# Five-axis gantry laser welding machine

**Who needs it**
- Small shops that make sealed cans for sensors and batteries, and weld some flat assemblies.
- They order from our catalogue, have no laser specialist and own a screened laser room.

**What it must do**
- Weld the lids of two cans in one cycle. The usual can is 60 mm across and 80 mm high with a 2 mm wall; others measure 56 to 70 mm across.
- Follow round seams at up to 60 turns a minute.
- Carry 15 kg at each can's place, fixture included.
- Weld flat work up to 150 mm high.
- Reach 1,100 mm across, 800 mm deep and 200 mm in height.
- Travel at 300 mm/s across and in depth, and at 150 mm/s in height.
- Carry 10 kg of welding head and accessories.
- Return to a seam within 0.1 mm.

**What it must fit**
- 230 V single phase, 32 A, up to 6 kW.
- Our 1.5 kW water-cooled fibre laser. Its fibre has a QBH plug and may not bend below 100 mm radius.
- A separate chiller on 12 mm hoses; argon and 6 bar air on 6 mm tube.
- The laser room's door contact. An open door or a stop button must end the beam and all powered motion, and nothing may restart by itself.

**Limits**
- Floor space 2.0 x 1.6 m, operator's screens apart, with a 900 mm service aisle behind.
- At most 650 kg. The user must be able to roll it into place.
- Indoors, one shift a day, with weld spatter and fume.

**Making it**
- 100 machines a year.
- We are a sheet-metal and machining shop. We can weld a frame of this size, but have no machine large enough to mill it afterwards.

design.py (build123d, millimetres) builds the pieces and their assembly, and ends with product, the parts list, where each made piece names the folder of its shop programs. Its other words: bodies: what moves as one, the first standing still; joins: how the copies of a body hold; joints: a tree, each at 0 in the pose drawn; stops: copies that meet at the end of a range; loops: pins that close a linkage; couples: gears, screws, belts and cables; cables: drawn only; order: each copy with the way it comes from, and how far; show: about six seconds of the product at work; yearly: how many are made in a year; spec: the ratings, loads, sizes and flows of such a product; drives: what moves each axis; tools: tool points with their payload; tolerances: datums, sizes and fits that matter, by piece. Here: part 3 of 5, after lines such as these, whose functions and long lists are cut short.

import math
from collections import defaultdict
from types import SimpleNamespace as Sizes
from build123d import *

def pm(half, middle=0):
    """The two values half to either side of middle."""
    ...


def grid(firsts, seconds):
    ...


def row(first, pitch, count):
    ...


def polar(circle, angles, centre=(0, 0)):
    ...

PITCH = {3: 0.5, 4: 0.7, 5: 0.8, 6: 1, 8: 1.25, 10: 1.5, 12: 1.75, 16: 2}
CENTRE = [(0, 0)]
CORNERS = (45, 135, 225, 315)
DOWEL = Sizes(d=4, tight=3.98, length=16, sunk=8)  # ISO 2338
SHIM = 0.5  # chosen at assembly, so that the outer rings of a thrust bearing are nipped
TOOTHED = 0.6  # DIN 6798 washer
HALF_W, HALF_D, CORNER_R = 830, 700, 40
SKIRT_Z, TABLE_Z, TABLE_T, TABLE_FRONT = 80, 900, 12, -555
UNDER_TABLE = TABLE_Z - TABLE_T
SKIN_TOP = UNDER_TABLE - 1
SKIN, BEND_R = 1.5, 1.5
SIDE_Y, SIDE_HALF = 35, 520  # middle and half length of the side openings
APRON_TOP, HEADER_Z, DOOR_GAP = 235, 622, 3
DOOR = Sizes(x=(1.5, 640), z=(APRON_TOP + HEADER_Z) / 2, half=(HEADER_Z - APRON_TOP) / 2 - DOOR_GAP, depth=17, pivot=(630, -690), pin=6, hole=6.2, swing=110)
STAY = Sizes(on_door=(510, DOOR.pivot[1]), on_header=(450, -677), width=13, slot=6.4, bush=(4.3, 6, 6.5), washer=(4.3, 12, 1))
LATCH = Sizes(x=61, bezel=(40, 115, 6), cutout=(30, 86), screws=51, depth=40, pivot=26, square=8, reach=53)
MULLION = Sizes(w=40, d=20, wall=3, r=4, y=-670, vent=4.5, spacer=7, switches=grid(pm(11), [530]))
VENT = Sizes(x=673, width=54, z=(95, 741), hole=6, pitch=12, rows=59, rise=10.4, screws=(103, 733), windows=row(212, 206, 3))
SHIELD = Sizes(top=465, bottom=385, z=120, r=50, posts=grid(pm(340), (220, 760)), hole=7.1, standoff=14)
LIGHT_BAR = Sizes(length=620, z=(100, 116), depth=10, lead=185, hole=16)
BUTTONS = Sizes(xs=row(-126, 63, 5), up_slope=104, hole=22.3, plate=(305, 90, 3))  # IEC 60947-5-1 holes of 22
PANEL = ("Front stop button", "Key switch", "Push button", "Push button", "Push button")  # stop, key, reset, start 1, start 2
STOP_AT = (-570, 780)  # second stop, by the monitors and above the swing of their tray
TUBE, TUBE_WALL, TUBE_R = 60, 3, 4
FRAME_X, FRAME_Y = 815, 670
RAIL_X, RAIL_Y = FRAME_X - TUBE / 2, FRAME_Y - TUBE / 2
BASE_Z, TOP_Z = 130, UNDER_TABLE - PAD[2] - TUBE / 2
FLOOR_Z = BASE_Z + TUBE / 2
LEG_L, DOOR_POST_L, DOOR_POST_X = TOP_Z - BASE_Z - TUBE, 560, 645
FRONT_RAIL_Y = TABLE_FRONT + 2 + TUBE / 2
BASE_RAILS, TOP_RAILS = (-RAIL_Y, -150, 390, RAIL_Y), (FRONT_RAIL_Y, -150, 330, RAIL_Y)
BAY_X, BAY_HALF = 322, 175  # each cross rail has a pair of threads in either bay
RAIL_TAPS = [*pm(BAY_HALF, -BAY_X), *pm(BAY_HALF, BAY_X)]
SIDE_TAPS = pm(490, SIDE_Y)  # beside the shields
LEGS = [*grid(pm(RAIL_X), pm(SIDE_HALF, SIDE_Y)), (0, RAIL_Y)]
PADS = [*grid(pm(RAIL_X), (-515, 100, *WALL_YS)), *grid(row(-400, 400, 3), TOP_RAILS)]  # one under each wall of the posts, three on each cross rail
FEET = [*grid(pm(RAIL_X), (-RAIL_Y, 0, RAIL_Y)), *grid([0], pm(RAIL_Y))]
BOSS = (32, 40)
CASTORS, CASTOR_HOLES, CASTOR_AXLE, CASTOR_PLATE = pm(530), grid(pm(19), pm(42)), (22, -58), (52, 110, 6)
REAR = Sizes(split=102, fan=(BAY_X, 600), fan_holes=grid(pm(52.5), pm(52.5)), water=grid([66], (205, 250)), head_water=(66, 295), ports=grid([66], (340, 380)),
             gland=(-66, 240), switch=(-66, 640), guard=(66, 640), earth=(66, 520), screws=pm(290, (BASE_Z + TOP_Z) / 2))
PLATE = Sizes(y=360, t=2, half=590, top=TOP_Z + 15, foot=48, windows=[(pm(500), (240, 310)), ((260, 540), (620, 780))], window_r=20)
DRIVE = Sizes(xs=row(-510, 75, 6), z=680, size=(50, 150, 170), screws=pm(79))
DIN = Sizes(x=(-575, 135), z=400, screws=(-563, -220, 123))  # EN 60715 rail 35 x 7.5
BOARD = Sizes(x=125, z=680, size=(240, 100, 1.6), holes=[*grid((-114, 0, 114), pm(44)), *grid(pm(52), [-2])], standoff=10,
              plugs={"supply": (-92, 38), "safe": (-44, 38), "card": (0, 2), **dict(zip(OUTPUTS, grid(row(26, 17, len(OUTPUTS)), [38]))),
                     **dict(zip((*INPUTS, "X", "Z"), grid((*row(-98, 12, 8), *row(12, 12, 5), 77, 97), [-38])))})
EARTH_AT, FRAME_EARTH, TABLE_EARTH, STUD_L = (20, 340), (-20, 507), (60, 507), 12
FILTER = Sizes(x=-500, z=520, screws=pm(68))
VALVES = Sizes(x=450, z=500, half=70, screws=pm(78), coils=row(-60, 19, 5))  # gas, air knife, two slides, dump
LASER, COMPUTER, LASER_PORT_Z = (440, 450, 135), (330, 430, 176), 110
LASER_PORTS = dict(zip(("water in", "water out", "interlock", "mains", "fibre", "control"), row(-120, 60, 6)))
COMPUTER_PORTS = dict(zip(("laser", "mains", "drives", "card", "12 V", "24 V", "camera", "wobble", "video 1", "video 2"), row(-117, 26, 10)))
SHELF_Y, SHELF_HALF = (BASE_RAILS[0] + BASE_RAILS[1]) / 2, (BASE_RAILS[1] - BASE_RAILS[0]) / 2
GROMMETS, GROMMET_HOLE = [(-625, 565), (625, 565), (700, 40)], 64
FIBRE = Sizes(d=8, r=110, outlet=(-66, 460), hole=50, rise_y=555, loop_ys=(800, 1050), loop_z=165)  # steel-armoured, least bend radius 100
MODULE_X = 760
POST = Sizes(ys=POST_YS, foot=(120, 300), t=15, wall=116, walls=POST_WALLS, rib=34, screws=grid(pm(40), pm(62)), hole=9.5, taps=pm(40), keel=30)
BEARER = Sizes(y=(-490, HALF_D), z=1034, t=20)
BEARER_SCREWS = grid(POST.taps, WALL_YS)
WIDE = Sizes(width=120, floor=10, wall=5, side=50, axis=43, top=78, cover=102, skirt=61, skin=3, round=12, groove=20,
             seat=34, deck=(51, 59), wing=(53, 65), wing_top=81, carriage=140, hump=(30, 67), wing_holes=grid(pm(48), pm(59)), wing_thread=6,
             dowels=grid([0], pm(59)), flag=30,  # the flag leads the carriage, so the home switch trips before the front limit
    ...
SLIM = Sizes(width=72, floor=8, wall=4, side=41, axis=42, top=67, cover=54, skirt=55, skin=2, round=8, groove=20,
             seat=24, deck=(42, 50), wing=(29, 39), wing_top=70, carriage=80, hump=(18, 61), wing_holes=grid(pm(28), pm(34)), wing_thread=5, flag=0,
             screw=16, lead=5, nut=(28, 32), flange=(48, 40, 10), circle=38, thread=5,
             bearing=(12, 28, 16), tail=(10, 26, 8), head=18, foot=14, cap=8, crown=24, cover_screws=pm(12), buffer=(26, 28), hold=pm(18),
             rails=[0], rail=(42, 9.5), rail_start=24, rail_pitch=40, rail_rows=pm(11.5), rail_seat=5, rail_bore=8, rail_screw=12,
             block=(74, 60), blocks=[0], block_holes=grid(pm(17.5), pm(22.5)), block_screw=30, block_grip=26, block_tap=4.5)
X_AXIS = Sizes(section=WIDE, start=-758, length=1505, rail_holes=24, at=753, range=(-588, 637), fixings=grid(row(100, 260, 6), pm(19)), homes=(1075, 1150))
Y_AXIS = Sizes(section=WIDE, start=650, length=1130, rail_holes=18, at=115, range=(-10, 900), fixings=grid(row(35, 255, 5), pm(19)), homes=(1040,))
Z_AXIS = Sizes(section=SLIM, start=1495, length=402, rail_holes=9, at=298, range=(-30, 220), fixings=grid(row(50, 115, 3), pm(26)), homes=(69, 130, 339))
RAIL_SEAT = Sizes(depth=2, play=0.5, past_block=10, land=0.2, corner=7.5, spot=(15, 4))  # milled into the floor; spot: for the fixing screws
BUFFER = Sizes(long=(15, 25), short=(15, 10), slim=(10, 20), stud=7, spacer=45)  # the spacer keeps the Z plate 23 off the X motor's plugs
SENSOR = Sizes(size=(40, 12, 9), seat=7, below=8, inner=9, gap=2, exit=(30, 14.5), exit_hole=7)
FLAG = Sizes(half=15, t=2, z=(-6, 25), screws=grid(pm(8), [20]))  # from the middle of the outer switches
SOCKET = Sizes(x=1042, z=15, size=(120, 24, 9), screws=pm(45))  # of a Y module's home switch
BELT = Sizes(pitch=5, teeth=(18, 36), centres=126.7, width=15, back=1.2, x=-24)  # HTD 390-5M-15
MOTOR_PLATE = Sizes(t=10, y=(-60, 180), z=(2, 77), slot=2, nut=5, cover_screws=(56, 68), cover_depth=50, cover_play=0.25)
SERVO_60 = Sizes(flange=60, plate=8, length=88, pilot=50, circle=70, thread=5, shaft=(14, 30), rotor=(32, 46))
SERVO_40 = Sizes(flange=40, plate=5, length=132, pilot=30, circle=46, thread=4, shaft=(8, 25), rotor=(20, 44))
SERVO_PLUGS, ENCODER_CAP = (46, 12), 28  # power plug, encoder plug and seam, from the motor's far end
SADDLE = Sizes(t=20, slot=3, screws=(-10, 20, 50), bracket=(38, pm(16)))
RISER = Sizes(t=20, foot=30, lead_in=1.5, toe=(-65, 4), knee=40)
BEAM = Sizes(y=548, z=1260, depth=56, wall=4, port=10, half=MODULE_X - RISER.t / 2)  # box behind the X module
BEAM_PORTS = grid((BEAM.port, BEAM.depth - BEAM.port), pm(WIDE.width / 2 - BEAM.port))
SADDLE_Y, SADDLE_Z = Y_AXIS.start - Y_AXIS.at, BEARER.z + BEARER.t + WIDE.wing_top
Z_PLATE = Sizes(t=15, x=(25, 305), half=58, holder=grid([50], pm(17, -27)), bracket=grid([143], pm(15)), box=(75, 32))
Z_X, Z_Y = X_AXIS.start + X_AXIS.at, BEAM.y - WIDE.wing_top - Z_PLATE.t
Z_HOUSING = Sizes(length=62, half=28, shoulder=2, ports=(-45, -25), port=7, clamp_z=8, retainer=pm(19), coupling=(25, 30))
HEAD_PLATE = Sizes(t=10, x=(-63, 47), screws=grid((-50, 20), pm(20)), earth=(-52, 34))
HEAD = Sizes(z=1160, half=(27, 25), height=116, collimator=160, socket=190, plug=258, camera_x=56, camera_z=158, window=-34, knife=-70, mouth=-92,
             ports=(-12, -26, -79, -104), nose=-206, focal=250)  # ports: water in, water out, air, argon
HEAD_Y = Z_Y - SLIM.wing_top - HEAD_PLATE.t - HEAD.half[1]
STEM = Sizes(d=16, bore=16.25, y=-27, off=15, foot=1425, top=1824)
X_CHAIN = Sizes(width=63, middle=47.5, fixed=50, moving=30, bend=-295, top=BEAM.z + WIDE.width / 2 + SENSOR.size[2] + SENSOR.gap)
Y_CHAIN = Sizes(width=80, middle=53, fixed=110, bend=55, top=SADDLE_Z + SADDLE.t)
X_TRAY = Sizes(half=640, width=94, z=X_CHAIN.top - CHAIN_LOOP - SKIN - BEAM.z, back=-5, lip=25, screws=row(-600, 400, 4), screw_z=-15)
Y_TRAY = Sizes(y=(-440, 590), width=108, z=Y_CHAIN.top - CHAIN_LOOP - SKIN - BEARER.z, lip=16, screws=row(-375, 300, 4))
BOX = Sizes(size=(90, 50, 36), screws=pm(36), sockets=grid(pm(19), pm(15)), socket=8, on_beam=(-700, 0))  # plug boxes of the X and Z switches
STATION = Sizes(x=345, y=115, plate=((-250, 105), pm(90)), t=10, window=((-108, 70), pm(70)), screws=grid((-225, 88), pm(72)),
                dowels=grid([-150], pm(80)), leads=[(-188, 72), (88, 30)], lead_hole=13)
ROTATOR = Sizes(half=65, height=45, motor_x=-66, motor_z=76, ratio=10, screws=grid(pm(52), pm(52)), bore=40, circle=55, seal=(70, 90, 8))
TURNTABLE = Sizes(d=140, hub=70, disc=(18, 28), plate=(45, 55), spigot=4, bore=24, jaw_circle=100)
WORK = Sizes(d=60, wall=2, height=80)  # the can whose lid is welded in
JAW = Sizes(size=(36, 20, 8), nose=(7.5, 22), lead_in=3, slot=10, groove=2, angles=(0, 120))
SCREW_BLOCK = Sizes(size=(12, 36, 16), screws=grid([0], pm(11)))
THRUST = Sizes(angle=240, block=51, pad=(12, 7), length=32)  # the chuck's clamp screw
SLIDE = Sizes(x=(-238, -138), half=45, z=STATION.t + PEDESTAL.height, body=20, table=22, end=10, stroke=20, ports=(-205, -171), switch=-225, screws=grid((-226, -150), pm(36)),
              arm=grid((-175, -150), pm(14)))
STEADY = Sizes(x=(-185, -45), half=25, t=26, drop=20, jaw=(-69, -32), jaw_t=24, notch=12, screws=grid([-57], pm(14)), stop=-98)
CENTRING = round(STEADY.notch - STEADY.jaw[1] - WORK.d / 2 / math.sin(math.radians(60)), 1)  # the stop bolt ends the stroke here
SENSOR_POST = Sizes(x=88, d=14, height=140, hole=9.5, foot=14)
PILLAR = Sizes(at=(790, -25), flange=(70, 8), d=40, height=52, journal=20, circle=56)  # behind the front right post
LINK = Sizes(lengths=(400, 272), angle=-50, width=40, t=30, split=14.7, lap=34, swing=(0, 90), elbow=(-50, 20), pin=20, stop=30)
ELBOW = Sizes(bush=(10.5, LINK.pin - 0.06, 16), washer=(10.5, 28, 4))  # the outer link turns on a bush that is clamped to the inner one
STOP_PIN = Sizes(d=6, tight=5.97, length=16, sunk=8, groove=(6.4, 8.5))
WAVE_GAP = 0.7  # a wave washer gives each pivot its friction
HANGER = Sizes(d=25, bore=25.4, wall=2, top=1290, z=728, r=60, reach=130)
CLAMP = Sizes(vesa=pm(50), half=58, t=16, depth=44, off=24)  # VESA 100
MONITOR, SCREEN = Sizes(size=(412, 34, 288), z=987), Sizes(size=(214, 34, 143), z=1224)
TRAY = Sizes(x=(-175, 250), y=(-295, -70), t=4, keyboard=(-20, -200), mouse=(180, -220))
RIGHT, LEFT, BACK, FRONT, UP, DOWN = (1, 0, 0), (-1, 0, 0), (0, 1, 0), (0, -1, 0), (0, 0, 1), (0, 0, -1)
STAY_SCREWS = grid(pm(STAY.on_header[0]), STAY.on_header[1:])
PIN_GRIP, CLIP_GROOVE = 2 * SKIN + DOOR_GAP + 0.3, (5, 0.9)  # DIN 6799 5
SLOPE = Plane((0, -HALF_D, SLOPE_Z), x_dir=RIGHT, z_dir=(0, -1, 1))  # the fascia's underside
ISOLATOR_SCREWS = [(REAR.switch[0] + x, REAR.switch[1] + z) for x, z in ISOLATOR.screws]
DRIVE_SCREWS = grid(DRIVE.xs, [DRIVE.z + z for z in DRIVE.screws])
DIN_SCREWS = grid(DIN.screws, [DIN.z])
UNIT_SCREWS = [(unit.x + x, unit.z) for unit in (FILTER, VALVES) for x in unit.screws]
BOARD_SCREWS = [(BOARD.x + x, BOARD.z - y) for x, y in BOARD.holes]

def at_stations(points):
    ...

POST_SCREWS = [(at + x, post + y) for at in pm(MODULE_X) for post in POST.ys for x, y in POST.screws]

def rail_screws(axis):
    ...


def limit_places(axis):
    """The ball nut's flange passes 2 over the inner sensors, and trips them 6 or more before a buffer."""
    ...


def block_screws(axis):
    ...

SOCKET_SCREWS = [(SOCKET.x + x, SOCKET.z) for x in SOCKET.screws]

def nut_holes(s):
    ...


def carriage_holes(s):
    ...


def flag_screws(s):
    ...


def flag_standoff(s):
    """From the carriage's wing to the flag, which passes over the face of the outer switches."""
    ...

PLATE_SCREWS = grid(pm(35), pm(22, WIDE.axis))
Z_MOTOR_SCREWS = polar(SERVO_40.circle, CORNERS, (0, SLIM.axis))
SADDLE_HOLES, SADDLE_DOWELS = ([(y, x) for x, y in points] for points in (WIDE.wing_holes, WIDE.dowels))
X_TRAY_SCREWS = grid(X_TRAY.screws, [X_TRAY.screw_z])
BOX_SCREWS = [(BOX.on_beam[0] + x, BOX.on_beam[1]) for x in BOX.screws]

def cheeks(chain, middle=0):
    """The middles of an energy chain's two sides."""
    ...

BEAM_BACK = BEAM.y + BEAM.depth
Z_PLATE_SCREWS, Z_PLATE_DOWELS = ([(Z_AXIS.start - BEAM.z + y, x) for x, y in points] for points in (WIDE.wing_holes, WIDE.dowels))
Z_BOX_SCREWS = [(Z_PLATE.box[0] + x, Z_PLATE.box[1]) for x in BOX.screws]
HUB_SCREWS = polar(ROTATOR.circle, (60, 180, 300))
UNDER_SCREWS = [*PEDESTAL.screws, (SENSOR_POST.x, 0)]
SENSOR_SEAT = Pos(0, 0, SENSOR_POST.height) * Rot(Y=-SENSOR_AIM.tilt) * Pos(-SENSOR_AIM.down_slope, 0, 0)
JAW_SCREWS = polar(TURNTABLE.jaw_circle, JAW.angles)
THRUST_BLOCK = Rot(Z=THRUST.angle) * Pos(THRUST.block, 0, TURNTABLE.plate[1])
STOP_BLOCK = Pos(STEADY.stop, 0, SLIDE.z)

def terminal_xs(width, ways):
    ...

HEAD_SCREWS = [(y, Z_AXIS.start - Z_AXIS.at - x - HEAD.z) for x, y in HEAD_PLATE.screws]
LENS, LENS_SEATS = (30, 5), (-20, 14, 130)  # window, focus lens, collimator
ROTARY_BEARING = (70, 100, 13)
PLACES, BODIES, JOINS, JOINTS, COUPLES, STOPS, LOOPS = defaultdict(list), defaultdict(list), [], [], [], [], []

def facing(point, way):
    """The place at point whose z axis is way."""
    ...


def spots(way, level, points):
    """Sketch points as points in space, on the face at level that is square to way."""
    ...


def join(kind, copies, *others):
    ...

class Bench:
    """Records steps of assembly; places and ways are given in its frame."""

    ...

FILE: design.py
def weld_frame(shop):
    """MIG-welded tubes; the fixed skins are stitch-welded on, and the whole is powder coated."""
    sides = shop.put("Base side rail", Pos(-RAIL_X, 0, BASE_Z))
    base = shop.put("Cross rail", *(Pos(0, y, BASE_Z) * Rot(X=-90 * (y == RAIL_Y)) for y in BASE_RAILS))
    sides += shop.put("Base side rail", Pos(RAIL_X, 0, BASE_Z), way=RIGHT)
    join("weld", base, *sides)
    for boss, (x, y) in zip(shop.fit("Foot boss", DOWN, BASE_Z - TUBE / 2, FEET), FEET):
        join("weld", [boss], sides[x > 0] if x else base[-(y > 0)])
    for x, rail in zip(pm(RAIL_X), sides):
        join("weld", shop.put("Castor plate", *(Pos(x, y, BASE_Z - TUBE / 2) for y in CASTORS), way=DOWN), rail)
    floor = shop.aside(Pos(0, 0, FLOOR_Z))
    sheet, = floor.put("Floor")
    join("press", floor.put("Earth stud", Pos(*FRAME_EARTH, 0), way=DOWN), sheet)
    shop.take("floor", floor)
    join("weld", [sheet], *sides)
    legs = shop.put("Leg", *(Pos(x, y, FLOOR_Z) for x, y in LEGS))
    posts = shop.put("Door post", *(Pos(x, -RAIL_Y, FLOOR_Z) for x in pm(DOOR_POST_X)))
    join("weld", posts, base[0])
    tops = shop.put("Top side rail", *(Pos(x, 0, TOP_Z) for x in pm(RAIL_X)))
    cross = shop.put("Cross rail", *(Pos(0, y, TOP_Z) * Rot(X=-90 if y > 0 else 180) for y in TOP_RAILS))
    join("weld", cross, *tops)
    for leg, (x, y) in zip(legs, LEGS):
        join("weld", [leg], *((sides[x > 0], tops[x > 0]) if x else (base[-1], cross[-1])))
    for x, y in PADS:
        across = abs(x) < RAIL_X
        join("weld", shop.put("Table pad", Pos(x, y, TOP_Z + TUBE / 2) * Rot(Z=90 * across)), cross[TOP_RAILS.index(y)] if across else tops[x > 0])
    header = shop.aside()
    front = shop.put("Apron", way=FRONT) + header.put("Header")
    join("press", header.fit("Clinch nut M4", UP, HEADER_Z + SKIN, STAY_SCREWS), front[1])
    shop.take("header", header, way=FRONT)
    join("weld", front, *posts)
    join("weld", shop.put("Mullion", Pos(0, MULLION.y, APRON_TOP), way=FRONT), *front)
    for k, (name, side) in enumerate((("Left corner cover", -1), ("Right corner cover", 1))):
        corner = shop.aside()
        cover, = corner.put(name)
        join("press", corner.fit("Clinch nut M3", BACK, SKIN - HALF_D, grid([side * VENT.x], VENT.screws)), cover)
        shop.take(name.lower(), corner, way=(side, 0, 0), travel=250)
        join("weld", [cover], legs[2 * k], posts[k])
        turn = Rot(X=180) if side > 0 else Rot(Z=180)
        join("weld", shop.put("Rear corner cover", Pos(0, 0, (SKIRT_Z + SKIN_TOP) / 2) * turn, way=(side, 0, 0), travel=250), legs[2 * k + 1],
             base[-1], cross[-1])
    faces = [(rail, UP, FLOOR_Z, grid(RAIL_TAPS, [y])) for rail, y in zip(base, BASE_RAILS[:3])]
    faces += [(rails[way == RIGHT], way, way[0] * FRAME_X, grid(SIDE_TAPS, [z])) for rails, z in ((sides, BASE_Z), (tops, TOP_Z)) for way in (LEFT, RIGHT)]
    faces += [(rail, BACK, y, grid(RAIL_TAPS, [z])) for rail, y, z in ((base[-1], FRAME_Y, BASE_Z), (cross[-1], FRAME_Y, TOP_Z), (cross[2], PLATE.y, TOP_Z))]
    faces += [(cross[0], DOWN, TOP_Z - TUBE / 2, grid(RAIL_TAPS, [FRONT_RAIL_Y])), (legs[-1], BACK, FRAME_Y, grid([0], REAR.screws))]
    for tube, way, face, points in faces:
        join("crimp", shop.fit("Rivet nut", way, face, points), tube)  # pulled after coating; the bulge behind the wall isn't drawn


def fit_feet(shop):
    for k, (x, y) in enumerate(FEET, 1):
        foot = shop.aside(Pos(x, y, 0))
        foot.put("Levelling foot")
        foot.fit("Thin nut M16", UP, BASE_Z - TUBE / 2 - BOSS[1] - 8, CENTRE)
        shop.take(f"foot {k}", foot, way=DOWN)
    for x, y in grid(pm(RAIL_X), CASTORS):
        castor = shop.at(Pos(x, y, BASE_Z - TUBE / 2 - CASTOR_PLATE[2]))
        castor.step(castor.add("Castor fork") + castor.add("Castor wheel"), DOWN)  # it swivels and rolls once the feet are wound up; drawn rigid
        castor.fit("Cap screw M6x12", DOWN, -4, CASTOR_HOLES, 19, [(math.copysign(150, -x), 0, 0)])  # in from the side, over the wheel


def fit_mullion(shop):
    face = MULLION.y - MULLION.d / 2
    join("glue", shop.put("Door buffer", *(facing((0, face, z), BACK) for z in pm(150, DOOR.z)), way=FRONT), "Mullion-1")
    shop.fit("Switch spacer", FRONT, face, MULLION.switches)
    shop.put("Door switch", *(facing((x, face - MULLION.spacer, z), FRONT) * Rot(Z=90) for x, z in MULLION.switches), way=FRONT)
    shop.fit("Button screw M3x20", FRONT, face - MULLION.spacer - SENSOR.seat, MULLION.switches)


def fit_stay(door, name, side):
    (x, y), (to_x, to_y), under = STAY.on_door, STAY.on_header, DOOR.half - SKIN
    pivot = door.at(Pos(side * x, y, under))
    swinging = pivot.at(Rot(Z=math.degrees(math.atan2(to_y - y, side * (to_x - x)))), f"{name} stay")
    stay, = swinging.put("Door stay", path=[(0, 0, -20), (150, 0, 0)])
    pivot.put("Door spacer", Pos(0, 0, SKIN - PIN_GRIP), way=BACK)
    pivot.put("Door pin", Pos(0, 0, SKIN))
    pivot.put("E-clip", Pos(0, 0, SKIN - PIN_GRIP - 0.8) * Rot(Z=-90), way=BACK)
    pivot.joint(swinging.body, "hinge", swinging.body, (0, 0, 0), UP)
    LOOPS.append({"between": [swinging.body, "cabinet"], "type": "slot", "at": door.point(side * to_x, to_y, under), "axis": list(UP), "along": swinging.way(RIGHT)})
    return stay


def fit_door(shop, name, side):
    x, y = side * DOOR.pivot[0], DOOR.pivot[1]
    door = shop.aside(Pos(0, 0, DOOR.z), name)
    door.put("Door", Rot(Y=90 - 90 * side))
    latch = door.at(Pos(side * LATCH.x, -HALF_D, 0))
    turning = latch.at(Pos(0, 0, LATCH.pivot), f"{name} latch")
    case, handle = latch.step(latch.add("Latch case") + turning.add("Latch handle"), FRONT)
    latch.fit("Button screw M4x6", BACK, SKIN, grid([0], pm(LATCH.screws)))
    stay = fit_stay(door, name, side)
    shop.fit("Door spacer", UP, APRON_TOP, [(x, y)])
    shop.take(name, door, way=FRONT)
    for z in (APRON_TOP + DOOR_GAP + SKIN, HEADER_Z + SKIN):
        shop.put("Door pin", Pos(x, y, z), path=[(0, 0, 15), (-side * 60, 0, 0), (0, 200, 0)])
        shop.put("E-clip", Pos(x, y, z - PIN_GRIP - 0.8) * Rot(Z=90 - 90 * side), path=[(-side * 60, 0, 0), (0, 200, 0)])
    inside, out = Bench(turning.frame, turning.body, shop.steps), [(0, 0, 600)]
    inside.put("Latch cam", Pos(0, LATCH.depth + 0.1, 0) * Rot(Y=90 - 90 * side), path=[(0, 300, 0), *out])
    inside.fit("Washer M5", BACK, LATCH.depth + 3.1, CENTRE, 300, out)
    inside.fit("Button screw M5x10", BACK, LATCH.depth + 4.1, CENTRE, 300, out)
    anchor, out = shop.at(Pos(*STAY_SCREWS[side > 0], HEADER_Z)), [(0, 300, 0), *out]
    bush, = anchor.fit("Stay bush", DOWN, 0, CENTRE, then=out)
    anchor.fit("Stay washer", DOWN, -STAY.bush[2], CENTRE, then=out)
    anchor.fit("Cap screw M4x12", DOWN, -STAY.bush[2] - STAY.washer[2], CENTRE, then=out)
    STOPS.append({"joint": name, "at": DOOR.swing, "between": [stay, bush]})
    shop.joint(name, "hinge", name, (x, y, DOOR.z), (0, 0, side), range=[0, DOOR.swing], after={f"{name} latch": 90}, holds_by="hand")
    latch.joint(f"{name} latch", "hinge", f"{name} latch", (0, 0, LATCH.pivot), (0, -side, 0), range=[0, 90], holds_by=[case, handle])


def screw_cover(bench, way, face, points, **move):
    """Toothed washers on bare spots earth a cover through the frame's knurled rivet nuts."""
    bench.fit("Toothed washer", way, face, points, 10, **move)
    bench.fit("Button screw M5x16", way, face + TOOTHED * sum(way), points, **move)


def fit_panels(shop):
    for x in pm(VENT.x):
        shop.put("Vent strip", Pos(x, -HALF_D, 0), way=FRONT)
        shop.fit("Button screw M3x6", FRONT, -HALF_D - 1, grid([x], VENT.screws))
    for turn in (180, 0):
        wall = shop.at(Pos(0, SIDE_Y, 0) * Rot(Z=turn))
        side = wall.aside()
        panel, = side.put("Side panel", Pos(FRAME_X, 0, 0))
        join("snap", side.fit("Lead grommet", RIGHT, FRAME_X + SKIN, [(0, LIGHT_BAR.lead)]), panel)
        shield = side.aside(Pos(FRAME_X + SKIN + SHIELD.standoff, 0, 0))
        sheet, = shield.put("Side shield")
        join("press", shield.fit("Blind standoff", LEFT, 0, SHIELD.posts), sheet)
        side.take(f"shield {turn}", shield, way=RIGHT)
        side.fit("Button screw M5x10", LEFT, FRAME_X, SHIELD.posts)
        join("glue", side.put("Light bar", Pos(FRAME_X + SKIN, 0, 0), way=RIGHT), panel)  # held by adhesive foam tape
        wall.take(f"side {turn}", side, way=RIGHT)
        screw_cover(wall, RIGHT, FRAME_X + SKIN, grid([y - SIDE_Y for y in SIDE_TAPS], (BASE_Z, TOP_Z)))


def fit_earth(bench, fastener="Nut M5", **more):
    # On a spot that is masked from the coat; the wire's ring lug isn't drawn
    bench.fit("Toothed washer", UP, 0, CENTRE, **more)
    bench.fit(fastener, UP, TOOTHED, CENTRE, **more)


def fit_rear(shop):
    service = shop.aside(Pos(0, FRAME_Y, 0))
    sheet, = service.put("Service plate")
    stud = service.at(facing((REAR.earth[0], SKIN, REAR.earth[1]), FRONT))
    join("press", stud.put("Earth stud", way=DOWN), sheet)
    fit_earth(stud.at(Pos(0, 0, SKIN)))
    for piece, nut, points in (("Bulkhead fitting", "Thin nut M14", REAR.ports), ("Hose gland", "Gland nut", REAR.water),
                               ("Twin hose gland", "Gland nut", [REAR.head_water]), ("Mains gland", "Gland nut", [REAR.gland]),
                               ("Guard socket", "Switch nut", [REAR.guard])):
        service.fit(piece, BACK, SKIN, points)
        service.fit(nut, FRONT, 0, points)
    service.fit("Isolator", BACK, SKIN, [REAR.switch], 70)
    service.fit("Button screw M4x10", FRONT, 0, ISOLATOR_SCREWS)
    shop.take("service plate", service, way=BACK)
    shop.fit("Button screw M5x16", BACK, FRAME_Y + SKIN, grid([0], REAR.screws))
    join("snap", shop.fit("Fibre grommet", BACK, FRAME_Y + SKIN, [FIBRE.outlet]), sheet)
    for side in (-1, 1):
        rear = shop.aside(Pos(0, FRAME_Y, 0))
        rear.put("Rear panel", Pos(0, SKIN / 2, 0) * Rot(Z=90 - 90 * side))
        fan = rear.at(Pos(side * REAR.fan[0], 0, REAR.fan[1]))
        fan.put("Fan", way=FRONT)
        fan.fit("Button screw M4x10", BACK, SKIN, REAR.fan_holes)
        shop.take(f"rear panel {side}", rear, way=BACK)
        screw_cover(shop, BACK, FRAME_Y + SKIN, grid(pm(BAY_HALF, side * BAY_X), (BASE_Z, TOP_Z)))
    join("clamp", shop.put("Edge guard", Pos(0, HALF_D, TABLE_Z - TABLE_T / 2), way=BACK), "Table-1")


BREAKERS = {"Main breaker": 32, "Laser breaker": 25, "Drive breaker": 16, "Control breaker": 6}  # amperes
SWITCHGEAR = {**{name: ((36, 84, 74, 2), [x]) for name, x in zip(BREAKERS, row(-535, 38, len(BREAKERS)))},  # size and terminals a side, places on the rail
              "Contactor": ((45, 80, 92, 4), [-378, -330]), "Safety relay": ((45, 100, 116, 8), [-282]), "Supply 24 V": ((63, 125, 118, 2), [-224]),
              "Supply 12 V": ((40, 90, 104, 4), [-167]), "Fuse block": ((40, 70, 62, 6), [-122]), "Terminal block": ((50, 70, 52, 8), row(-74, 53, 4))}
SERVOS, CONTROLS, EARTHS, SAFE = range(4)  # the terminal blocks


def fit_electrics(shop):
    fit_earth(shop.at(Pos(*FRAME_EARTH, FLOOR_Z + SKIN)))
    for piece, x in (("Laser source", -BAY_X), ("Computer", BAY_X)):
        shop.put(piece, Pos(x, SHELF_Y, FLOOR_Z + SKIN), path=[(0, 0, 120), (0, -650, 0)])
        shop.fit("Cap screw M5x16", UP, FLOOR_Z + SKIN + 3, grid(pm(BAY_HALF, x), BASE_RAILS[:2]), 250, [(0, 250, 0), (0, 0, 600)])
    plate = shop.aside()
    sheet, = plate.put("Electrical plate")
    join("press", plate.put("Board standoff", *(facing(p, BACK) for p in spots(BACK, PLATE.y, BOARD_SCREWS)), way=FRONT), sheet)
    join("press", plate.fit("Clinch nut M4", FRONT, PLATE.y, DRIVE_SCREWS + DIN_SCREWS + UNIT_SCREWS), sheet)
    stud = plate.at(facing((EARTH_AT[0], PLATE.y, EARTH_AT[1]), BACK))
    join("press", stud.put("Earth stud", way=DOWN), sheet)
    fit_earth(stud.at(Pos(0, 0, PLATE.t)))
    for trim in ("Long edge trim", "Short edge trim"):
        join("snap", plate.put(trim, way=BACK), sheet)
    face = plate.at(Pos(0, PLATE.y + PLATE.t, 0))
    face.fit("IO board", BACK, BOARD.standoff - PLATE.t, [(BOARD.x, BOARD.z)])
    face.fit("Button screw M3x6", BACK, BOARD.standoff - PLATE.t + BOARD.size[2], BOARD_SCREWS)
    face.put("Servo drive", *(Pos(x, 0, DRIVE.z) for x in DRIVE.xs), way=BACK)
    face.put("Mains filter", Pos(FILTER.x, 0, FILTER.z), way=BACK)
    face.put("Valve block", Pos(VALVES.x, 0, VALVES.z), way=BACK)
    face.fit("Button screw M4x10", BACK, 4, DRIVE_SCREWS + UNIT_SCREWS)
    rail, = face.put("Mounting rail", Pos(0, 0, DIN.z), way=BACK)
    face.fit("Button screw M4x6", BACK, 1, DIN_SCREWS)
    for piece, (size, xs) in SWITCHGEAR.items():
        join("snap", face.put(piece, *(Pos(x, 0, DIN.z) for x in xs), way=BACK), rail)
    shop.take("electrical plate", plate, path=[(0, 8, 0), (0, 0, 800)])
    shop.fit("Button screw M5x16", UP, FLOOR_Z + SKIN + PLATE.t, grid(RAIL_TAPS, [BASE_RAILS[2]]))
    shop.fit("Button screw M5x16", BACK, PLATE.y + PLATE.t, grid(RAIL_TAPS, [TOP_Z]))
    shop.fit("Stop button", RIGHT, HALF_W, [STOP_AT])
    shop.fit("Switch nut", LEFT, HALF_W - SKIN, [STOP_AT])


def fit_top(shop):
    fascia = shop.aside()
    fascia.put("Fascia")
    slope = fascia.at(Location(SLOPE) * Pos(0, BUTTONS.up_slope, 0))
    slope.fit("Button plate", UP, SKIN, CENTRE)
    for piece, x in zip(PANEL, BUTTONS.xs):
        slope.fit(piece, UP, SKIN + BUTTONS.plate[2], [(x, 0)])
    slope.fit("Switch nut", DOWN, 0, grid(BUTTONS.xs, [0]), 42)
    shop.take("fascia", fascia, way=FRONT, travel=250)
    screw_cover(shop, DOWN, TOP_Z - TUBE / 2 - SKIN, grid(RAIL_TAPS, [FRONT_RAIL_Y]), then=[(0, 100, 0), (0, 0, 300)])
    table, = shop.put("Table", Pos(0, 0, TABLE_Z))
    shop.fit("Countersunk screw M8x20", UP, TABLE_Z, PADS)
    fit_earth(shop.at(facing((*TABLE_EARTH, UNDER_TABLE), DOWN)), "Button screw M5x10", travel=200, then=[(0, -400, 0)])
    join("snap", shop.fit("Grommet", UP, TABLE_Z, GROMMETS), table)
    join("press", shop.fit("Dowel", UP, TABLE_Z - DOWEL.sunk, at_stations(STATION.dowels)), table)


def fit_posts(shop, x):
    trestle = shop.aside(Pos(x, 0, TABLE_Z + POST.t))
    keel, = trestle.put("Keel")
    for y in POST.ys:
        plates = trestle.put("Post wall", *(Pos(0, y + at, 0) for at in POST.walls), way=DOWN, travel=150)
        plates += trestle.put("Post rib", *(Pos(0, y, 0) * Rot(Z=turn) for turn in (0, 180)), travel=150)
        foot, = trestle.put("Post foot", Pos(0, y, -POST.t), way=DOWN)
        join("weld", plates, keel, foot)
        join("weld", [foot], keel)
    shop.take(f"posts {x}", trestle)
    shop.fit("Cap screw M8x25", UP, TABLE_Z + POST.t, [p for p in POST_SCREWS if p[0] * x > 0])
    bearer = shop.at(Pos(x, 0, BEARER.z))
    bearer.put("Bearer")
    bearer.fit("Countersunk screw M8x35", UP, BEARER.t, BEARER_SCREWS)


def fit_servo(bench, size, turning, **move):
    """In a frame on the motor's flange, with z along its shaft."""
    m = {400: SERVO_60, 100: SERVO_40}[size]
    stator, rotor = bench.add(f"Servo {size} W stator") + bench.at(body=turning).add(f"Servo {size} W rotor")
    bench.step([stator, rotor, *bench.add(f"Servo {size} W plug", *(Pos(0, m.flange / 2, z - m.length) for z in SERVO_PLUGS))], DOWN, **move)
    return [stator, rotor]


def fit_guides(module, name, axis, slide):
    s = axis.section
    module.put(f"{name} rail", *(Pos(0, y, s.floor) for y in s.rails))
    module.fit(f"Cap screw M4x{s.rail_screw}", UP, s.floor + s.rail_seat, rail_screws(axis))
    for x in reversed(s.blocks):
        slide.put("Rail block" if s is WIDE else "Z rail block", *(Pos(x, y, s.floor) for y in s.rails), way=LEFT, travel=axis.at + 100)


def fit_carriage(slide, piece, s):
    name, = slide.put(piece, path=[(-s.nut[1] - 2, 0, 0), (0, 0, 100)])
    slide.fit("Cap screw M6x20" if s is WIDE else "Button screw M5x20", RIGHT, s.carriage / 2 + s.flange[2], nut_holes(s))
    return name


def screw_group(module, name, axis, moves, turning):
    """The ball screw with its nut and carriage, and its floating end."""
    s, z = axis.section, "" if axis.section is WIDE else "Z "
    group = module.aside()
    slide = group.at(Pos(axis.at, 0, 0), moves)
    screw, nut = group.step(group.at(body=turning).add(f"{name} ball screw", Pos(0, 0, s.axis)) + slide.add(f"{name} ball nut", Pos(s.carriage / 2, 0, s.axis)))
    carriage_copy = fit_carriage(slide, f"{z}carriage".capitalize(), s)
    end = group.aside(Pos(axis.length, 0, 0))
    housing, = end.put(f"{z}end block".capitalize())
    outer, _ = end.bearing(f"{z}tail bearing".capitalize(), facing((1 - s.foot, 0, s.axis), RIGHT), turning, way=LEFT)
    join("press", [outer], housing)  # the journal floats in the inner ring, to let the screw grow with heat
    buffer, = end.fit(f"{z}buffer".capitalize(), LEFT, -s.foot, [s.buffer])
    group.take(f"{turning} end", end, way=RIGHT)
    return group, screw, nut, carriage_copy, buffer


def close_module(module, name, axis, side):
    s = axis.section
    module.put(f"{name} cover")
    module.fit("Button screw M4x10", UP, s.top, grid((s.head / 2, axis.length - s.foot / 2), s.cover_screws))
    way, points = (0, side, 0), grid(axis.homes, [s.deck[0] - SENSOR.below])
    module.fit("Axis sensor", way, side * s.width / 2, points)
    if axis is Y_AXIS:
        module.fit("Sensor socket", way, side * s.width / 2, [(SOCKET.x, SOCKET.z)])
        points += SOCKET_SCREWS
    module.fit("Button screw M3x10", way, side * (s.width / 2 + SENSOR.seat), points)


def fit_flag(slide, s, side):
    way, face = (0, side, 0), s.wing[1] + flag_standoff(s)
    slide.fit("Flag spacer" if s is WIDE else "Z flag spacer", way, side * s.wing[1], flag_screws(s), 10, [(0, 0, 100)])
    slide.put("Switch flag", Pos(s.flag, side * (face + FLAG.t / 2), s.deck[0] - SENSOR.below))
    slide.fit("Button screw M3x16", way, side * (face + FLAG.t), flag_screws(s))

def build_wide_module(base, name, axis, title, moves, side, belt_cover):
    """An X or Y module, built and tried on the bench; side is where its motor folds back. A key reaches its fixings past the ball screw."""
    s, turning, rotor_body, module = WIDE, f"{title} screw", f"{title} rotor", base.aside()
    slide = module.at(Pos(axis.at, 0, 0), moves)
    module.put(f"{name} body")
    fit_guides(module, name, axis, slide)
    module.fit("Axis sensor", UP, s.floor, limit_places(axis))
    module.fit("Button screw M3x10", UP, s.floor + SENSOR.seat, limit_places(axis))
    group, screw, nut, carriage_copy, far = screw_group(module, name, axis, moves, turning)
    head = group.aside()
    head.put("Bearing block")
    if axis is X_AXIS:
        head.fit("Buffer spacer", RIGHT, s.head, [s.buffer])
        near, = head.fit("Buffer", RIGHT, s.head + BUFFER.spacer, [s.buffer])
    else:
        near, = head.fit("Short buffer", RIGHT, s.head, [s.buffer])
    group.take(f"{turning} head", head, way=LEFT)
    group.fit("Bearing shim", LEFT, s.bearing[2] + SHIM, [(0, s.axis)], 100)
    group.bearing("Thrust bearing", facing((0, 0, s.axis), RIGHT), turning, way=LEFT)
    group.at(body=turning).fit("Bearing lock nut", LEFT, 0, [(0, s.axis)])
    group.at(body=turning).put("Key", Pos(BELT.x, 0, s.axis), way=DOWN)
    module.take(turning, group)
    module.fit("Cap screw M6x45", UP, s.hold_seat, sum(block_screws(axis), []))
    slide.fit(f"Cap screw M4x{s.block_screw}", UP, s.seat + s.block_grip, carriage_holes(s))
    join("press", slide.fit("Dowel", UP, s.wing_top - DOWEL.sunk, s.dowels), carriage_copy)
    t, motor = MOTOR_PLATE.t, (side * BELT.centres, s.axis)
    module.put("Motor plate", Pos(-t / 2, 0, 0) * Rot(Z=90 - 90 * side), way=LEFT)
    module.fit("Cap screw M5x20", LEFT, -t, PLATE_SCREWS)
    servo = fit_servo(module.at(Location(Plane((0, *motor), x_dir=FRONT, z_dir=LEFT))), 400, rotor_body, path=[(0, 0, -40), (0, 100, 0)])
    module.put("Nut plate", Pos(-t - MOTOR_PLATE.nut / 2, *motor), way=LEFT)
    module.fit("Cap screw M5x25", RIGHT, SERVO_60.plate, polar(SERVO_60.circle, CORNERS, motor))
    pulleys = []
    for piece, body, y, bore in (("Motor pulley", rotor_body, motor[0], 14), ("Screw pulley", turning, 0, 12)):
        wheel = module.at(Pos(BELT.x, y, s.axis), body)
        pulleys += wheel.put(piece, way=LEFT)
        wheel.fit("Set screw M4x4", UP, bore / 2 + 4, CENTRE, 40)
    belt, = module.put("Belt", Pos(BELT.x, 0, s.axis) * Rot(Z=90 - 90 * side), in_place="wound")  # endless: it slides on with its pulleys
    module.put(belt_cover, Pos(0, side * sum(MOTOR_PLATE.y) / 2, sum(MOTOR_PLATE.z) / 2), way=LEFT)
    for y, out in zip(MOTOR_PLATE.y, (-1, 1)):
        module.fit("Button screw M4x10", (0, side * out, 0), side * (y + out * (SKIN + MOTOR_PLATE.cover_play)), grid([-t / 2], MOTOR_PLATE.cover_screws))
    base.take(f"{title} module", module)
    base.fit("Cap screw M6x16", UP, s.floor - RAIL_SEAT.spot[1], axis.fixings, 100)
    close_module(base, name, axis, side)
    if axis is Y_AXIS:
        fit_flag(base.at(Pos(axis.at, 0, 0), moves), s, side)
    module.joint(turning, "hinge", turning, (0, 0, s.axis), RIGHT)
    module.joint(rotor_body, "hinge", rotor_body, (0, *motor), RIGHT)
    COUPLES.append({"follows": turning, "drive": name, "ratio": -360 / s.lead, "between": [screw, nut], "unit": True})
    COUPLES.append({"follows": rotor_body, "drive": turning, "between": pulleys, "belt": belt})
    STOPS.extend({"joint": name, "at": at, "between": [carriage_copy, buffer]} for at, buffer in zip(axis.range, (near, far)))
    return servo


def fit_chain_end(bench, name, chain, place, t):
    """Under or on a sheet t thick."""
    end = bench.at(place)
    end.put(f"{name} chain end", path=[(0, 0, 70), (0, -150, 0)])
    end.fit("Button screw M4x10", DOWN, -t, grid([0], cheeks(chain)))


def fit_y_tray(shop):
    side = shop.at(Pos(MODULE_X + WIDE.width / 2, 0, BEARER.z))
    tray = side.aside()
    tray.put("Y cable tray")
    fit_chain_end(tray, "Y", Y_CHAIN, Pos(Y_CHAIN.middle, Y_CHAIN.fixed, Y_TRAY.z + SKIN) * Rot(Z=90), SKIN)
    side.take("Y tray", tray, way=RIGHT)
    side.fit("Button screw M5x10", RIGHT, SKIN, grid(Y_TRAY.screws, [BEARER.t / 2]))


def build_gantry(shop):
    """The right Y module floats in its holes until the beam is screwed on and has been run from end to end."""
    gantry, top = shop.at(body="gantry"), SADDLE_Z + SADDLE.t
    for side in (-1, 1):
        leg = gantry.aside(Pos(side * MODULE_X, SADDLE_Y, top))
        leg.put("Saddle")
        leg.put("Riser")
        leg.fit("Cap screw M8x25", DOWN, 8.5 - SADDLE.t, grid([0], SADDLE.screws))
        gantry.take(f"riser {side}", leg)
        gantry.fit("Cap screw M6x30", UP, top, [(side * MODULE_X + x, SADDLE_Y + y) for x, y in SADDLE_HOLES])
    bridge = gantry.aside()
    beam = bridge.at(Pos(0, BEAM.y, BEAM.z))
    beam.put("Crossbeam")
    servo = build_wide_module(bridge.at(X_FRAME), "X", X_AXIS, "X", "X carriage", 1, "X belt cover")
    tray = beam.aside(Pos(0, BEAM.depth, 0))
    tray.put("X cable tray")
    fit_chain_end(tray, "X", X_CHAIN, Pos(X_CHAIN.fixed, X_CHAIN.middle, X_TRAY.z + SKIN), SKIN)
    beam.take("X tray", tray, way=BACK)
    beam.fit("Button screw M5x10", BACK, BEAM.depth + SKIN, X_TRAY_SCREWS)
    beam.fit("Plug box", BACK, BEAM.depth, [BOX.on_beam])
    beam.fit("Cap screw M5x12", BACK, BEAM.depth + 4, BOX_SCREWS)
    bracket = gantry.at(Pos(MODULE_X, SADDLE_Y, top))
    arm = bracket.aside()
    arm.put("Y cable bracket")
    fit_chain_end(arm, "Y", Y_CHAIN, Pos(WIDE.width / 2 + Y_CHAIN.middle, 0, 0) * Rot(Z=90) * Rot(X=180), 3)
    bracket.take("Y bracket", arm, way=RIGHT)
    bracket.fit("Cap screw M5x12", UP, 3, grid(SADDLE.bracket[:1], SADDLE.bracket[1]))
    gantry.take("beam", bridge, travel=200)
    for side in (-1, 1):
        gantry.at(Pos(0, BEAM.y, BEAM.z)).fit("Cap screw M8x35", (side, 0, 0), side * (BEAM.half + RISER.t), BEAM_PORTS)
    return servo


def build_z_module(shop):
    s, axis, h = SLIM, Z_AXIS, Z_HOUSING
    module = shop.aside(Z_FRAME, "X carriage")
    slide = module.at(Pos(axis.at, 0, 0), "Z carriage")
    module.put("Z body")
    fit_guides(module, "Z", axis, slide)
    group, screw, nut, carriage_copy, far = screw_group(module, "Z", axis, "Z carriage", "Z screw")
    head = group.aside()
    head.put("Z housing")
    head.fit("Z bearing shim", RIGHT, h.shoulder - SHIM, [(0, s.axis)])
    head.bearing("Z thrust bearing", facing((h.shoulder, 0, s.axis), RIGHT), "Z screw", way=RIGHT)
    head.put("Bearing retainer", Pos(s.head, 0, s.axis), way=RIGHT)
    head.fit("Button screw M4x10", RIGHT, s.head + 3, grid(h.retainer, [s.axis]))
    near, = head.fit("Z buffer", RIGHT, s.head, [s.buffer])
    group.take("Z screw head", head, way=LEFT)
    shaft = group.at(body="Z screw")
    shaft.fit("Z bearing lock nut", LEFT, h.shoulder, [(0, s.axis)], 80)
    coupling = shaft.put("Coupling", Pos(sum(h.ports) / 2, 0, s.axis), way=LEFT)
    module.take("Z screw", group)
    module.fit("Cap screw M6x16", DOWN, 0, sum(block_screws(axis), []))
    slide.fit(f"Cap screw M4x{s.block_screw}", UP, s.seat + s.block_grip, carriage_holes(s))
    servo = fit_servo(module.at(Location(Plane((-h.length, 0, s.axis), x_dir=FRONT, z_dir=RIGHT))), 100, "Z screw")
    module.at(body="Z screw").fit("Cap screw M3x10", FRONT, -3, grid(h.ports, [s.axis + h.clamp_z]), 50)
    join("clamp", coupling, screw, servo[1])
    module.fit("Cap screw M4x12", LEFT, -h.length - SERVO_40.plate, Z_MOTOR_SCREWS)
    close_module(module, "Z", axis, 1)
    module.put("Z plate", way=DOWN)
    back = module.at(Pos(0, 0, -Z_PLATE.t))
    back.fit("Cap screw M5x16", DOWN, 6, axis.fixings)
    back.put("X cable bracket", way=DOWN)
    back.fit("Cap screw M5x12", DOWN, -3, Z_PLATE.bracket)
    back.put("Stem holder", Pos(Z_PLATE.holder[0][0], STEM.y, 0), way=DOWN)
    back.fit("Cap screw M5x40", DOWN, -2 * STEM.off, Z_PLATE.holder)
    back.fit("Plug box", DOWN, 0, [Z_PLATE.box])
    back.fit("Cap screw M5x12", DOWN, -4, Z_BOX_SCREWS)
    shop.take("Z module", module, way=FRONT, travel=300)
    module = shop.at(Z_FRAME, "X carriage")
    module.fit("Cap screw M6x25", UP, 0, Z_PLATE_SCREWS)
    fit_flag(module.at(Pos(axis.at, 0, 0), "Z carriage"), s, 1)
    fit_chain_end(shop.at(body="X carriage"), "X", X_CHAIN, Pos(Z_X + X_CHAIN.moving, BEAM_BACK + X_CHAIN.middle, X_CHAIN.top) * Rot(X=180), 3)
    module.joint("Z screw", "hinge", "Z screw", (0, 0, s.axis), LEFT)
    COUPLES.append({"follows": "Z screw", "drive": "Z", "ratio": -360 / s.lead, "between": [screw, nut], "unit": True})
    STOPS.extend({"joint": "Z", "at": at, "between": [carriage_copy, buffer]} for at, buffer in zip(axis.range, (far, near)))
    return servo


def fit_head(shop):
    slide = shop.at(Z_FRAME * Pos(Z_AXIS.at, 0, SLIM.wing_top), "Z carriage")
    slide.put("Head plate")
    slide.fit("Washer M5", UP, HEAD_PLATE.t, SLIM.wing_holes)
    slide.fit("Button screw M5x20", UP, HEAD_PLATE.t + 1, SLIM.wing_holes)
    fit_earth(slide.at(Pos(*HEAD_PLATE.earth, HEAD_PLATE.t)), "Button screw M5x10")
    head = shop.at(Pos(Z_X, HEAD_Y, HEAD.z), "Z carriage")
    head.step(head.add("Welding head") + head.add("Head lens", *(Pos(0, 0, z) for z in LENS_SEATS)) + head.add("Camera", Pos(HEAD.camera_x, 0, HEAD.camera_z)), FRONT)
    head.fit("Cap screw M5x55", FRONT, 4 - HEAD.half[1], HEAD_SCREWS)
    head.put("Nozzle", Pos(0, 0, HEAD.nose), path=[(0, 0, -30), (0, -100, 0)])
    head.put("Fibre plug")
    guide = shop.aside(Pos(*STEM_AT, 0), "X carriage")
    stem, = guide.put("Stem")
    join("weld", guide.put("Arch", Pos(0, 0, STEM.top + 0.15)), stem)  # TIG
    shop.take("fibre guide", guide, travel=400)
    holder = shop.at(Z_FRAME * Pos(Z_PLATE.holder[0][0], STEM.y, -Z_PLATE.t), "X carriage")
    holder.fit("Set screw M6x6", DOWN, -STEM.off - STEM.d / 2 - 6, grid(pm(11), [0]))


def fit_screw_block(bench):
    name, = bench.put("Screw block")
    bench.fit("Cap screw M5x25", UP, SCREW_BLOCK.size[2], SCREW_BLOCK.screws)
    return name


def fit_chuck(turning, name):
    floor, (length, _, height) = TURNTABLE.plate[1] - JAW.groove, SCREW_BLOCK.size
    turning.put("Chuck jaw", *(Rot(Z=a) * Pos((WORK.d + JAW.size[0]) / 2, 0, floor) for a in JAW.angles))
    turning.fit("Washer M5", UP, floor + JAW.size[2], JAW_SCREWS)
    turning.fit("Cap screw M5x16", UP, floor + JAW.size[2] + 1, JAW_SCREWS)
    clamp, body, pad = turning.at(THRUST_BLOCK), f"{name} clamp", WORK.d / 2 - THRUST.block
    nut = fit_screw_block(clamp)
    screw, = clamp.at(body=body).put("Clamp screw", facing((pad, 0, height / 2), RIGHT), path=[(-22, 0, 0), (0, 0, 100)])
    opened, free = (360 * (pad + at + length / 2) / PITCH[6] for at in (THRUST.pad[1], THRUST.length + 1))
    clamp.joint(body, "screw", body, (0, 0, height / 2), LEFT, pitch=PITCH[6], range=[opened, free], comes_out=True)
    STOPS.append({"joint": body, "at": opened, "between": [screw, nut]})


def fit_stroke_stop(station):
    """The bolt is set and locked for each size of work: from 1.3 of stroke for 74 to 12.8 for 54."""
    stop, (length, _, height) = station.at(STOP_BLOCK), SCREW_BLOCK.size
    fit_screw_block(stop)
    stop.fit("Thin nut M6", LEFT, -length / 2, [(0, height / 2)])
    bolt, = stop.fit("Stop bolt", LEFT, SLIDE.x[1] + SLIDE.end + CENTRING + 4 - STEADY.stop, [(0, height / 2)])
    return bolt


def build_station(shop, name, side):
    frame, r, t = station_frame(side), ROTATOR, TURNTABLE
    station, rotor_body, steady = shop.aside(frame), f"{name} rotor", f"{name} steady"
    turning = station.at(body=f"{name} table")
    plate, = station.put("Station plate")
    station.put("Pedestal", Pos(0, 0, STATION.t))
    post = station.at(Pos(SENSOR_POST.x, 0, STATION.t))
    post.put("Sensor post")
    station.fit("Cap screw M6x12", DOWN, 6.5, UNDER_SCREWS)
    motor = Pos(r.motor_x, 0, 0) * Rot(Z=-90)
    output, pinion = turning.add("Rotary output") + station.at(body=rotor_body).add("Rotary pinion", motor)
    ring = Pos(0, 0, -5 - ROTARY_BEARING[2])
    station.step(station.add("Rotary housing") + [output, pinion] + station.add("Rotary bearing outer ring", ring) + turning.add("Rotary bearing inner ring", ring), DOWN)
    station.fit("Cap screw M6x12", UP, STATION.t - 6, r.screws)
    servo = fit_servo(station.at(Pos(0, 0, -r.motor_z) * motor), 400, rotor_body)
    station.fit("Cap screw M5x20", DOWN, -r.motor_z - SERVO_60.plate, polar(SERVO_60.circle, CORNERS, (r.motor_x, 0)))
    join("press", station.put("Lip seal", Pos(0, 0, STATION.t - r.seal[2] - 1)), plate)  # its lip and rubber coat are drawn as fitted
    turning.put("Spindle")
    turning.put("Face plate")
    turning.fit("Cap screw M6x60", UP, t.plate[1] - 6.5, HUB_SCREWS)
    fit_chuck(turning, name)
    stop = fit_stroke_stop(station)
    air = station.at(Pos(0, 0, SLIDE.z))
    cylinder = air.add("Air slide body") + air.at(body=steady).add("Air slide table")
    air.step(cylinder + air.add("Air slide switch", Pos(SLIDE.switch, side * (SLIDE.half + 2), SLIDE.body / 2)))
    air.fit("Cap screw M5x20", UP, SLIDE.body - 7, SLIDE.screws, 60)
    arm = station.aside(Pos(0, 0, SLIDE.z + SLIDE.body + SLIDE.table), steady)
    arm.put("Steady arm")
    arm.put("Vee block", Pos(0, 0, -STEADY.drop), way=DOWN)
    arm.fit("Cap screw M5x50", UP, STEADY.t - 6, STEADY.screws)
    station.take(steady, arm)
    Bench(arm.frame, steady, station.steps).fit("Cap screw M5x30", UP, STEADY.t - 6, SLIDE.arm)
    post.at(SENSOR_SEAT).fit("Work sensor", UP, 0, CENTRE)
    post.at(SENSOR_SEAT).fit("Cap screw M4x16", UP, 9, CENTRE)
    shop.take(f"station {name}", station, travel=200)
    fixed = shop.at(frame)
    fixed.fit("Cap screw M6x16", UP, STATION.t - 6, STATION.screws)
    fixed.joint(name, "hinge", f"{name} table", (0, 0, 0), UP)
    fixed.joint(rotor_body, "hinge", rotor_body, (r.motor_x, 0, -r.motor_z), UP)
    fixed.joint(steady, "slide", steady, (SLIDE.x[1], 0, SLIDE.z + SLIDE.body), RIGHT, range=[0, CENTRING])
    STOPS.extend([{"joint": steady, "at": 0, "between": cylinder}, {"joint": steady, "at": CENTRING, "between": [cylinder[1], stop]}])
    COUPLES.append({"follows": rotor_body, "drive": name, "ratio": -r.ratio, "between": [pinion, output], "unit": True})
    return servo, cylinder


def fit_monitor_arm(shop):
    p = PILLAR
    base = shop.at(Pos(*p.at, TABLE_Z))
    pillar, = base.put("Pillar")
    base.fit("Cap screw M6x20", UP, p.flange[1], polar(p.circle, CORNERS))
    pins = base.fit("Stop pin", UP, p.height - STOP_PIN.sunk, polar(LINK.stop, [LINK.angle + 180]))
    inner = shop.at(INNER_LINK, "inner link")
    first, = inner.put("Inner link")
    washer, = base.fit("Large wave washer", UP, p.height + LINK.t, CENTRE)
    base.fit("Pivot washer", UP, p.height + LINK.t + WAVE_GAP, CENTRE)
    base.fit("Cap screw M8x16", UP, p.height + LINK.t + WAVE_GAP + 2, CENTRE)
    pins += inner.fit("Stop pin", UP, LINK.split - STOP_PIN.sunk, [(LINK.lengths[0] - LINK.stop / 2, 0)])
    join("press", pins[:1], pillar)
    join("press", pins[1:], first)
    outer = shop.at(OUTER_LINK, "monitors")
    second, = outer.put("Outer link")
    elbow = inner.at(Pos(LINK.lengths[0], 0, 0))
    elbow.fit("Elbow bush", UP, LINK.split, CENTRE)
    spring, = elbow.fit("Large wave washer", UP, LINK.t, CENTRE)
    elbow.fit("Elbow washer", UP, LINK.t + WAVE_GAP, CENTRE)
    elbow.fit("Cap screw M10x35", UP, LINK.t + WAVE_GAP + ELBOW.washer[2], CENTRE)  # tightened to 45 N m
    base.joint("monitor swing", "hinge", "inner link", (0, 0, p.height), UP, range=list(LINK.swing), holds_by=[washer, first])
    inner.joint("monitor elbow", "hinge", "monitors", (LINK.lengths[0], 0, 0), UP, range=list(LINK.elbow), holds_by=[spring, second])
    for name, ends, pair in (("monitor swing", LINK.swing, [first, pins[0]]), ("monitor elbow", LINK.elbow, [second, pins[1]])):
        STOPS.extend({"joint": name, "at": at, "between": pair} for at in ends)


def fit_monitors(shop):
    stand, bite = shop.at(Pos(*HANGER_AT, 0), "monitors"), HANGER.d / 2 + 6
    hanger = stand.aside()
    tube, = hanger.put("Hanger")
    tray, = hanger.put("Keyboard tray", Pos(0, 0, TRAY_Z - TRAY.t), way=DOWN)
    join("weld", [tray], tube)
    hanger.put("Monitor clamp", Pos(0, 0, MONITOR.z + CLAMP.vesa[0]), travel=400)
    stand.take("hanger", hanger, way=DOWN, travel=400)
    stand.fit("Set screw M6x6", BACK, bite, grid([0], pm(7, TABLE_Z + PILLAR.height + LINK.split)))
    for name, unit in (("Monitor", MONITOR), ("Camera monitor", SCREEN)):
        rows = [unit.z + z for z in CLAMP.vesa]
        for z in rows[unit is MONITOR:]:
            stand.put("Monitor clamp", Pos(0, 0, z), travel=HANGER.top + 20 - z)
        stand.fit("Set screw M6x6", BACK, bite, grid([0], rows))
        place = Pos(0, -CLAMP.off, unit.z)
        stand.step(stand.add(name, place) + stand.add(f"{name} glass", place), FRONT)
        stand.fit("Cap screw M4x16", BACK, 10 - CLAMP.off, grid(CLAMP.vesa, rows))
    join("press", stand.fit("Tube cap", UP, HANGER.top, CENTRE) + stand.fit("Tube cap", FRONT, -HANGER.reach, [(0, HANGER.z)]), tube)
    for piece, at in (("Keyboard", TRAY.keyboard), ("Mouse", TRAY.mouse)):
        join("rests", stand.put(piece, Pos(*at, TRAY_Z)), tray)


def station_frame(side):
    return Pos(side * STATION.x, STATION.y, TABLE_Z) * Rot(Z=90 - 90 * side)


def y_frame(side):
    return Location(Plane((side * MODULE_X, Y_AXIS.start, BEARER.z + BEARER.t), x_dir=FRONT, z_dir=UP))


X_FRAME = Location(Plane((X_AXIS.start, BEAM.y, BEAM.z), x_dir=RIGHT, z_dir=FRONT))
Z_FRAME = Location(Plane((Z_X, Z_Y, Z_AXIS.start), x_dir=DOWN, z_dir=FRONT))
STEM_AT = (Z_X + STEM.y, Z_Y + Z_PLATE.t + STEM.off)
INNER_LINK = Pos(*PILLAR.at, TABLE_Z + PILLAR.height) * Rot(Z=LINK.angle)
OUTER_LINK = INNER_LINK * Pos(LINK.lengths[0], 0, 0) * Rot(Z=-LINK.angle)
HANGER_AT = tuple((OUTER_LINK * Pos(LINK.lengths[1], 0, 0)).position)[:2]
TRAY_Z = HANGER.z - HANGER.d / 2

SHOP = Bench()
weld_frame(SHOP)
fit_feet(SHOP)
fit_electrics(SHOP)
fit_mullion(SHOP)
fit_door(SHOP, "left door", -1)
fit_door(SHOP, "right door", 1)
fit_panels(SHOP)
fit_top(SHOP)
fit_monitor_arm(SHOP)
(R1_MOTOR, R1_CYLINDER), (R2_MOTOR, R2_CYLINDER) = build_station(SHOP, "R1", -1), build_station(SHOP, "R2", 1)
for module_x in pm(MODULE_X):
    fit_posts(SHOP, module_x)
# The stations stand inside the travel: the program must lift the head over their steadies
SHOP.joint("Y", "slide", "gantry", (0, SADDLE_Y, SADDLE_Z), FRONT, range=list(Y_AXIS.range))
SHOP.at(body="gantry").joint("X", "slide", "X carriage", (Z_X, BEAM.y - WIDE.axis, BEAM.z), RIGHT, range=list(X_AXIS.range))
SHOP.at(body="X carriage").joint("Z", "slide", "Z carriage", (Z_X, Z_Y - SLIM.axis, Z_AXIS.start - Z_AXIS.at), UP, range=list(Z_AXIS.range))
Y1_MOTOR = build_wide_module(SHOP.at(y_frame(-1)), "Y", Y_AXIS, "Y1", "gantry", 1, "Y belt cover")
Y2_MOTOR = build_wide_module(SHOP.at(y_frame(1)), "Y", Y_AXIS, "Y2", "gantry", -1, "Y belt cover")
X_MOTOR = build_gantry(SHOP)
Z_MOTOR = build_z_module(SHOP)
fit_head(SHOP)
fit_y_tray(SHOP)
fit_monitors(SHOP)
fit_rear(SHOP)


# ================================================================ cables and hoses
CABLES = []
POWER, SIGNAL, HOSE, EARTH = "dark grey rubber", "light grey rubber", "white rubber", "green rubber"
POLES, CORES = ((1, "red rubber"), (-1, "black rubber")), ("blue rubber", "brown rubber")
# A grey cable holds all the cores of its load, the earth core too, and ends on one of their terminals; ties and ducts are left off
UNGUIDED = 0  # in place of a radius: the corner only steers, and the cable finds its own bend


def lead(d, finish, *route, radius=None):
    """A cable through corners (x, y, z) or (x, y, z, radius), rounded to its bend radius; a body's name holds for the corners after it."""
    corners, body = [], "cabinet"
    for item in route:
        if isinstance(item, str):
            body = item
        else:
            corners.append((body, Vector(*item[:3]), item[3] if len(item) > 3 else radius or 3.3 * d))
    ways = [(b[1] - a[1]).normalized() for a, b in zip(corners, corners[1:])]
    through = [(*corners[0][:2], ways[0])]
    for (body, corner, r), before, after in zip(corners[1:], ways, ways[1:]):
        cut = r * math.tan(math.radians(before.get_angle(after)) / 2)
        for at, way in ((corner - before * cut, before), (corner + after * cut, after)):
            if r != UNGUIDED and (at - through[-1][1]).length > 0.2:
                through.append((body, at, way))
    through.append((*corners[-1][:2], ways[-1]))
    CABLES.append({"d": d, "finish": finish, "through": [[on, [round(v, 2) for v in at], [round(v, 4) for v in way]] for on, at, way in through]})


PLATE_FACE = PLATE.y + PLATE.t
DRIVE_FACE = PLATE_FACE + DRIVE.size[2] + 10
DUCT_Z, WINDOW_Z, PORT_Z = 795, 275, FLOOR_Z + SKIN + LASER_PORT_Z  # cables run under the top rails, and through the plate's low window
ON_X, ON_Z = Bench(X_FRAME), Bench(Z_FRAME)


def terminal(piece, side, way, k=0, out=45):
    """A terminal on the upper (1) or lower (-1) shoulder of a piece of switchgear, and the corner in front of it."""
    (width, height, depth, ways), xs = SWITCHGEAR[piece]
    x, z = xs[k] + terminal_xs(width, ways)[way], DIN.z + side * (height / 2 - 7)
    return [(x, PLATE_FACE + depth - 20, z), (x, PLATE_FACE + 100 + out, z)]


def drive_plug(k, column, level, out=30):
    x, z = DRIVE.xs[k] + 11 * column, DRIVE.z + 45 * level
    return [(x, DRIVE_FACE, z), (x, DRIVE_FACE + out, z)]


def board_plug(name, out=60):
    x, y = BOARD.plugs[name]
    return [(BOARD.x + x, PLATE.y + BOARD.standoff + BOARD.size[2], BOARD.z - y), (BOARD.x + x, PLATE_FACE + out, BOARD.z - y)]


def laser_port(name, y):
    return [(LASER_PORTS[name] - BAY_X, at, PORT_Z) for at in (SHELF_Y + LASER[1] / 2 + 14, y)]


def computer_port(name, y):
    return [(COMPUTER_PORTS[name] + BAY_X, at, PORT_Z) for at in (SHELF_Y + COMPUTER[1] / 2 + 10, y)]


def valve_coil(k):
    return [(VALVES.x + VALVES.coils[k], PLATE_FACE + 44, VALVES.z + z) for z in (50, 80 + 8 * k)]


def behind(point, y):
    return (point[0], y, point[2])


def level(point, z):
    return (point[0], point[1], z)


def wire(d, finish, start, end, *between):
    lead(d, finish, *start, *between, *end[::-1])


def link(d, side, first, second):
    """Live and neutral between two pieces of switchgear, each given by name and number."""
    for way, colour in enumerate(CORES):
        wire(d, colour, *(terminal(name, side, way, k, 35 + 10 * way) for name, k in (first, second)))
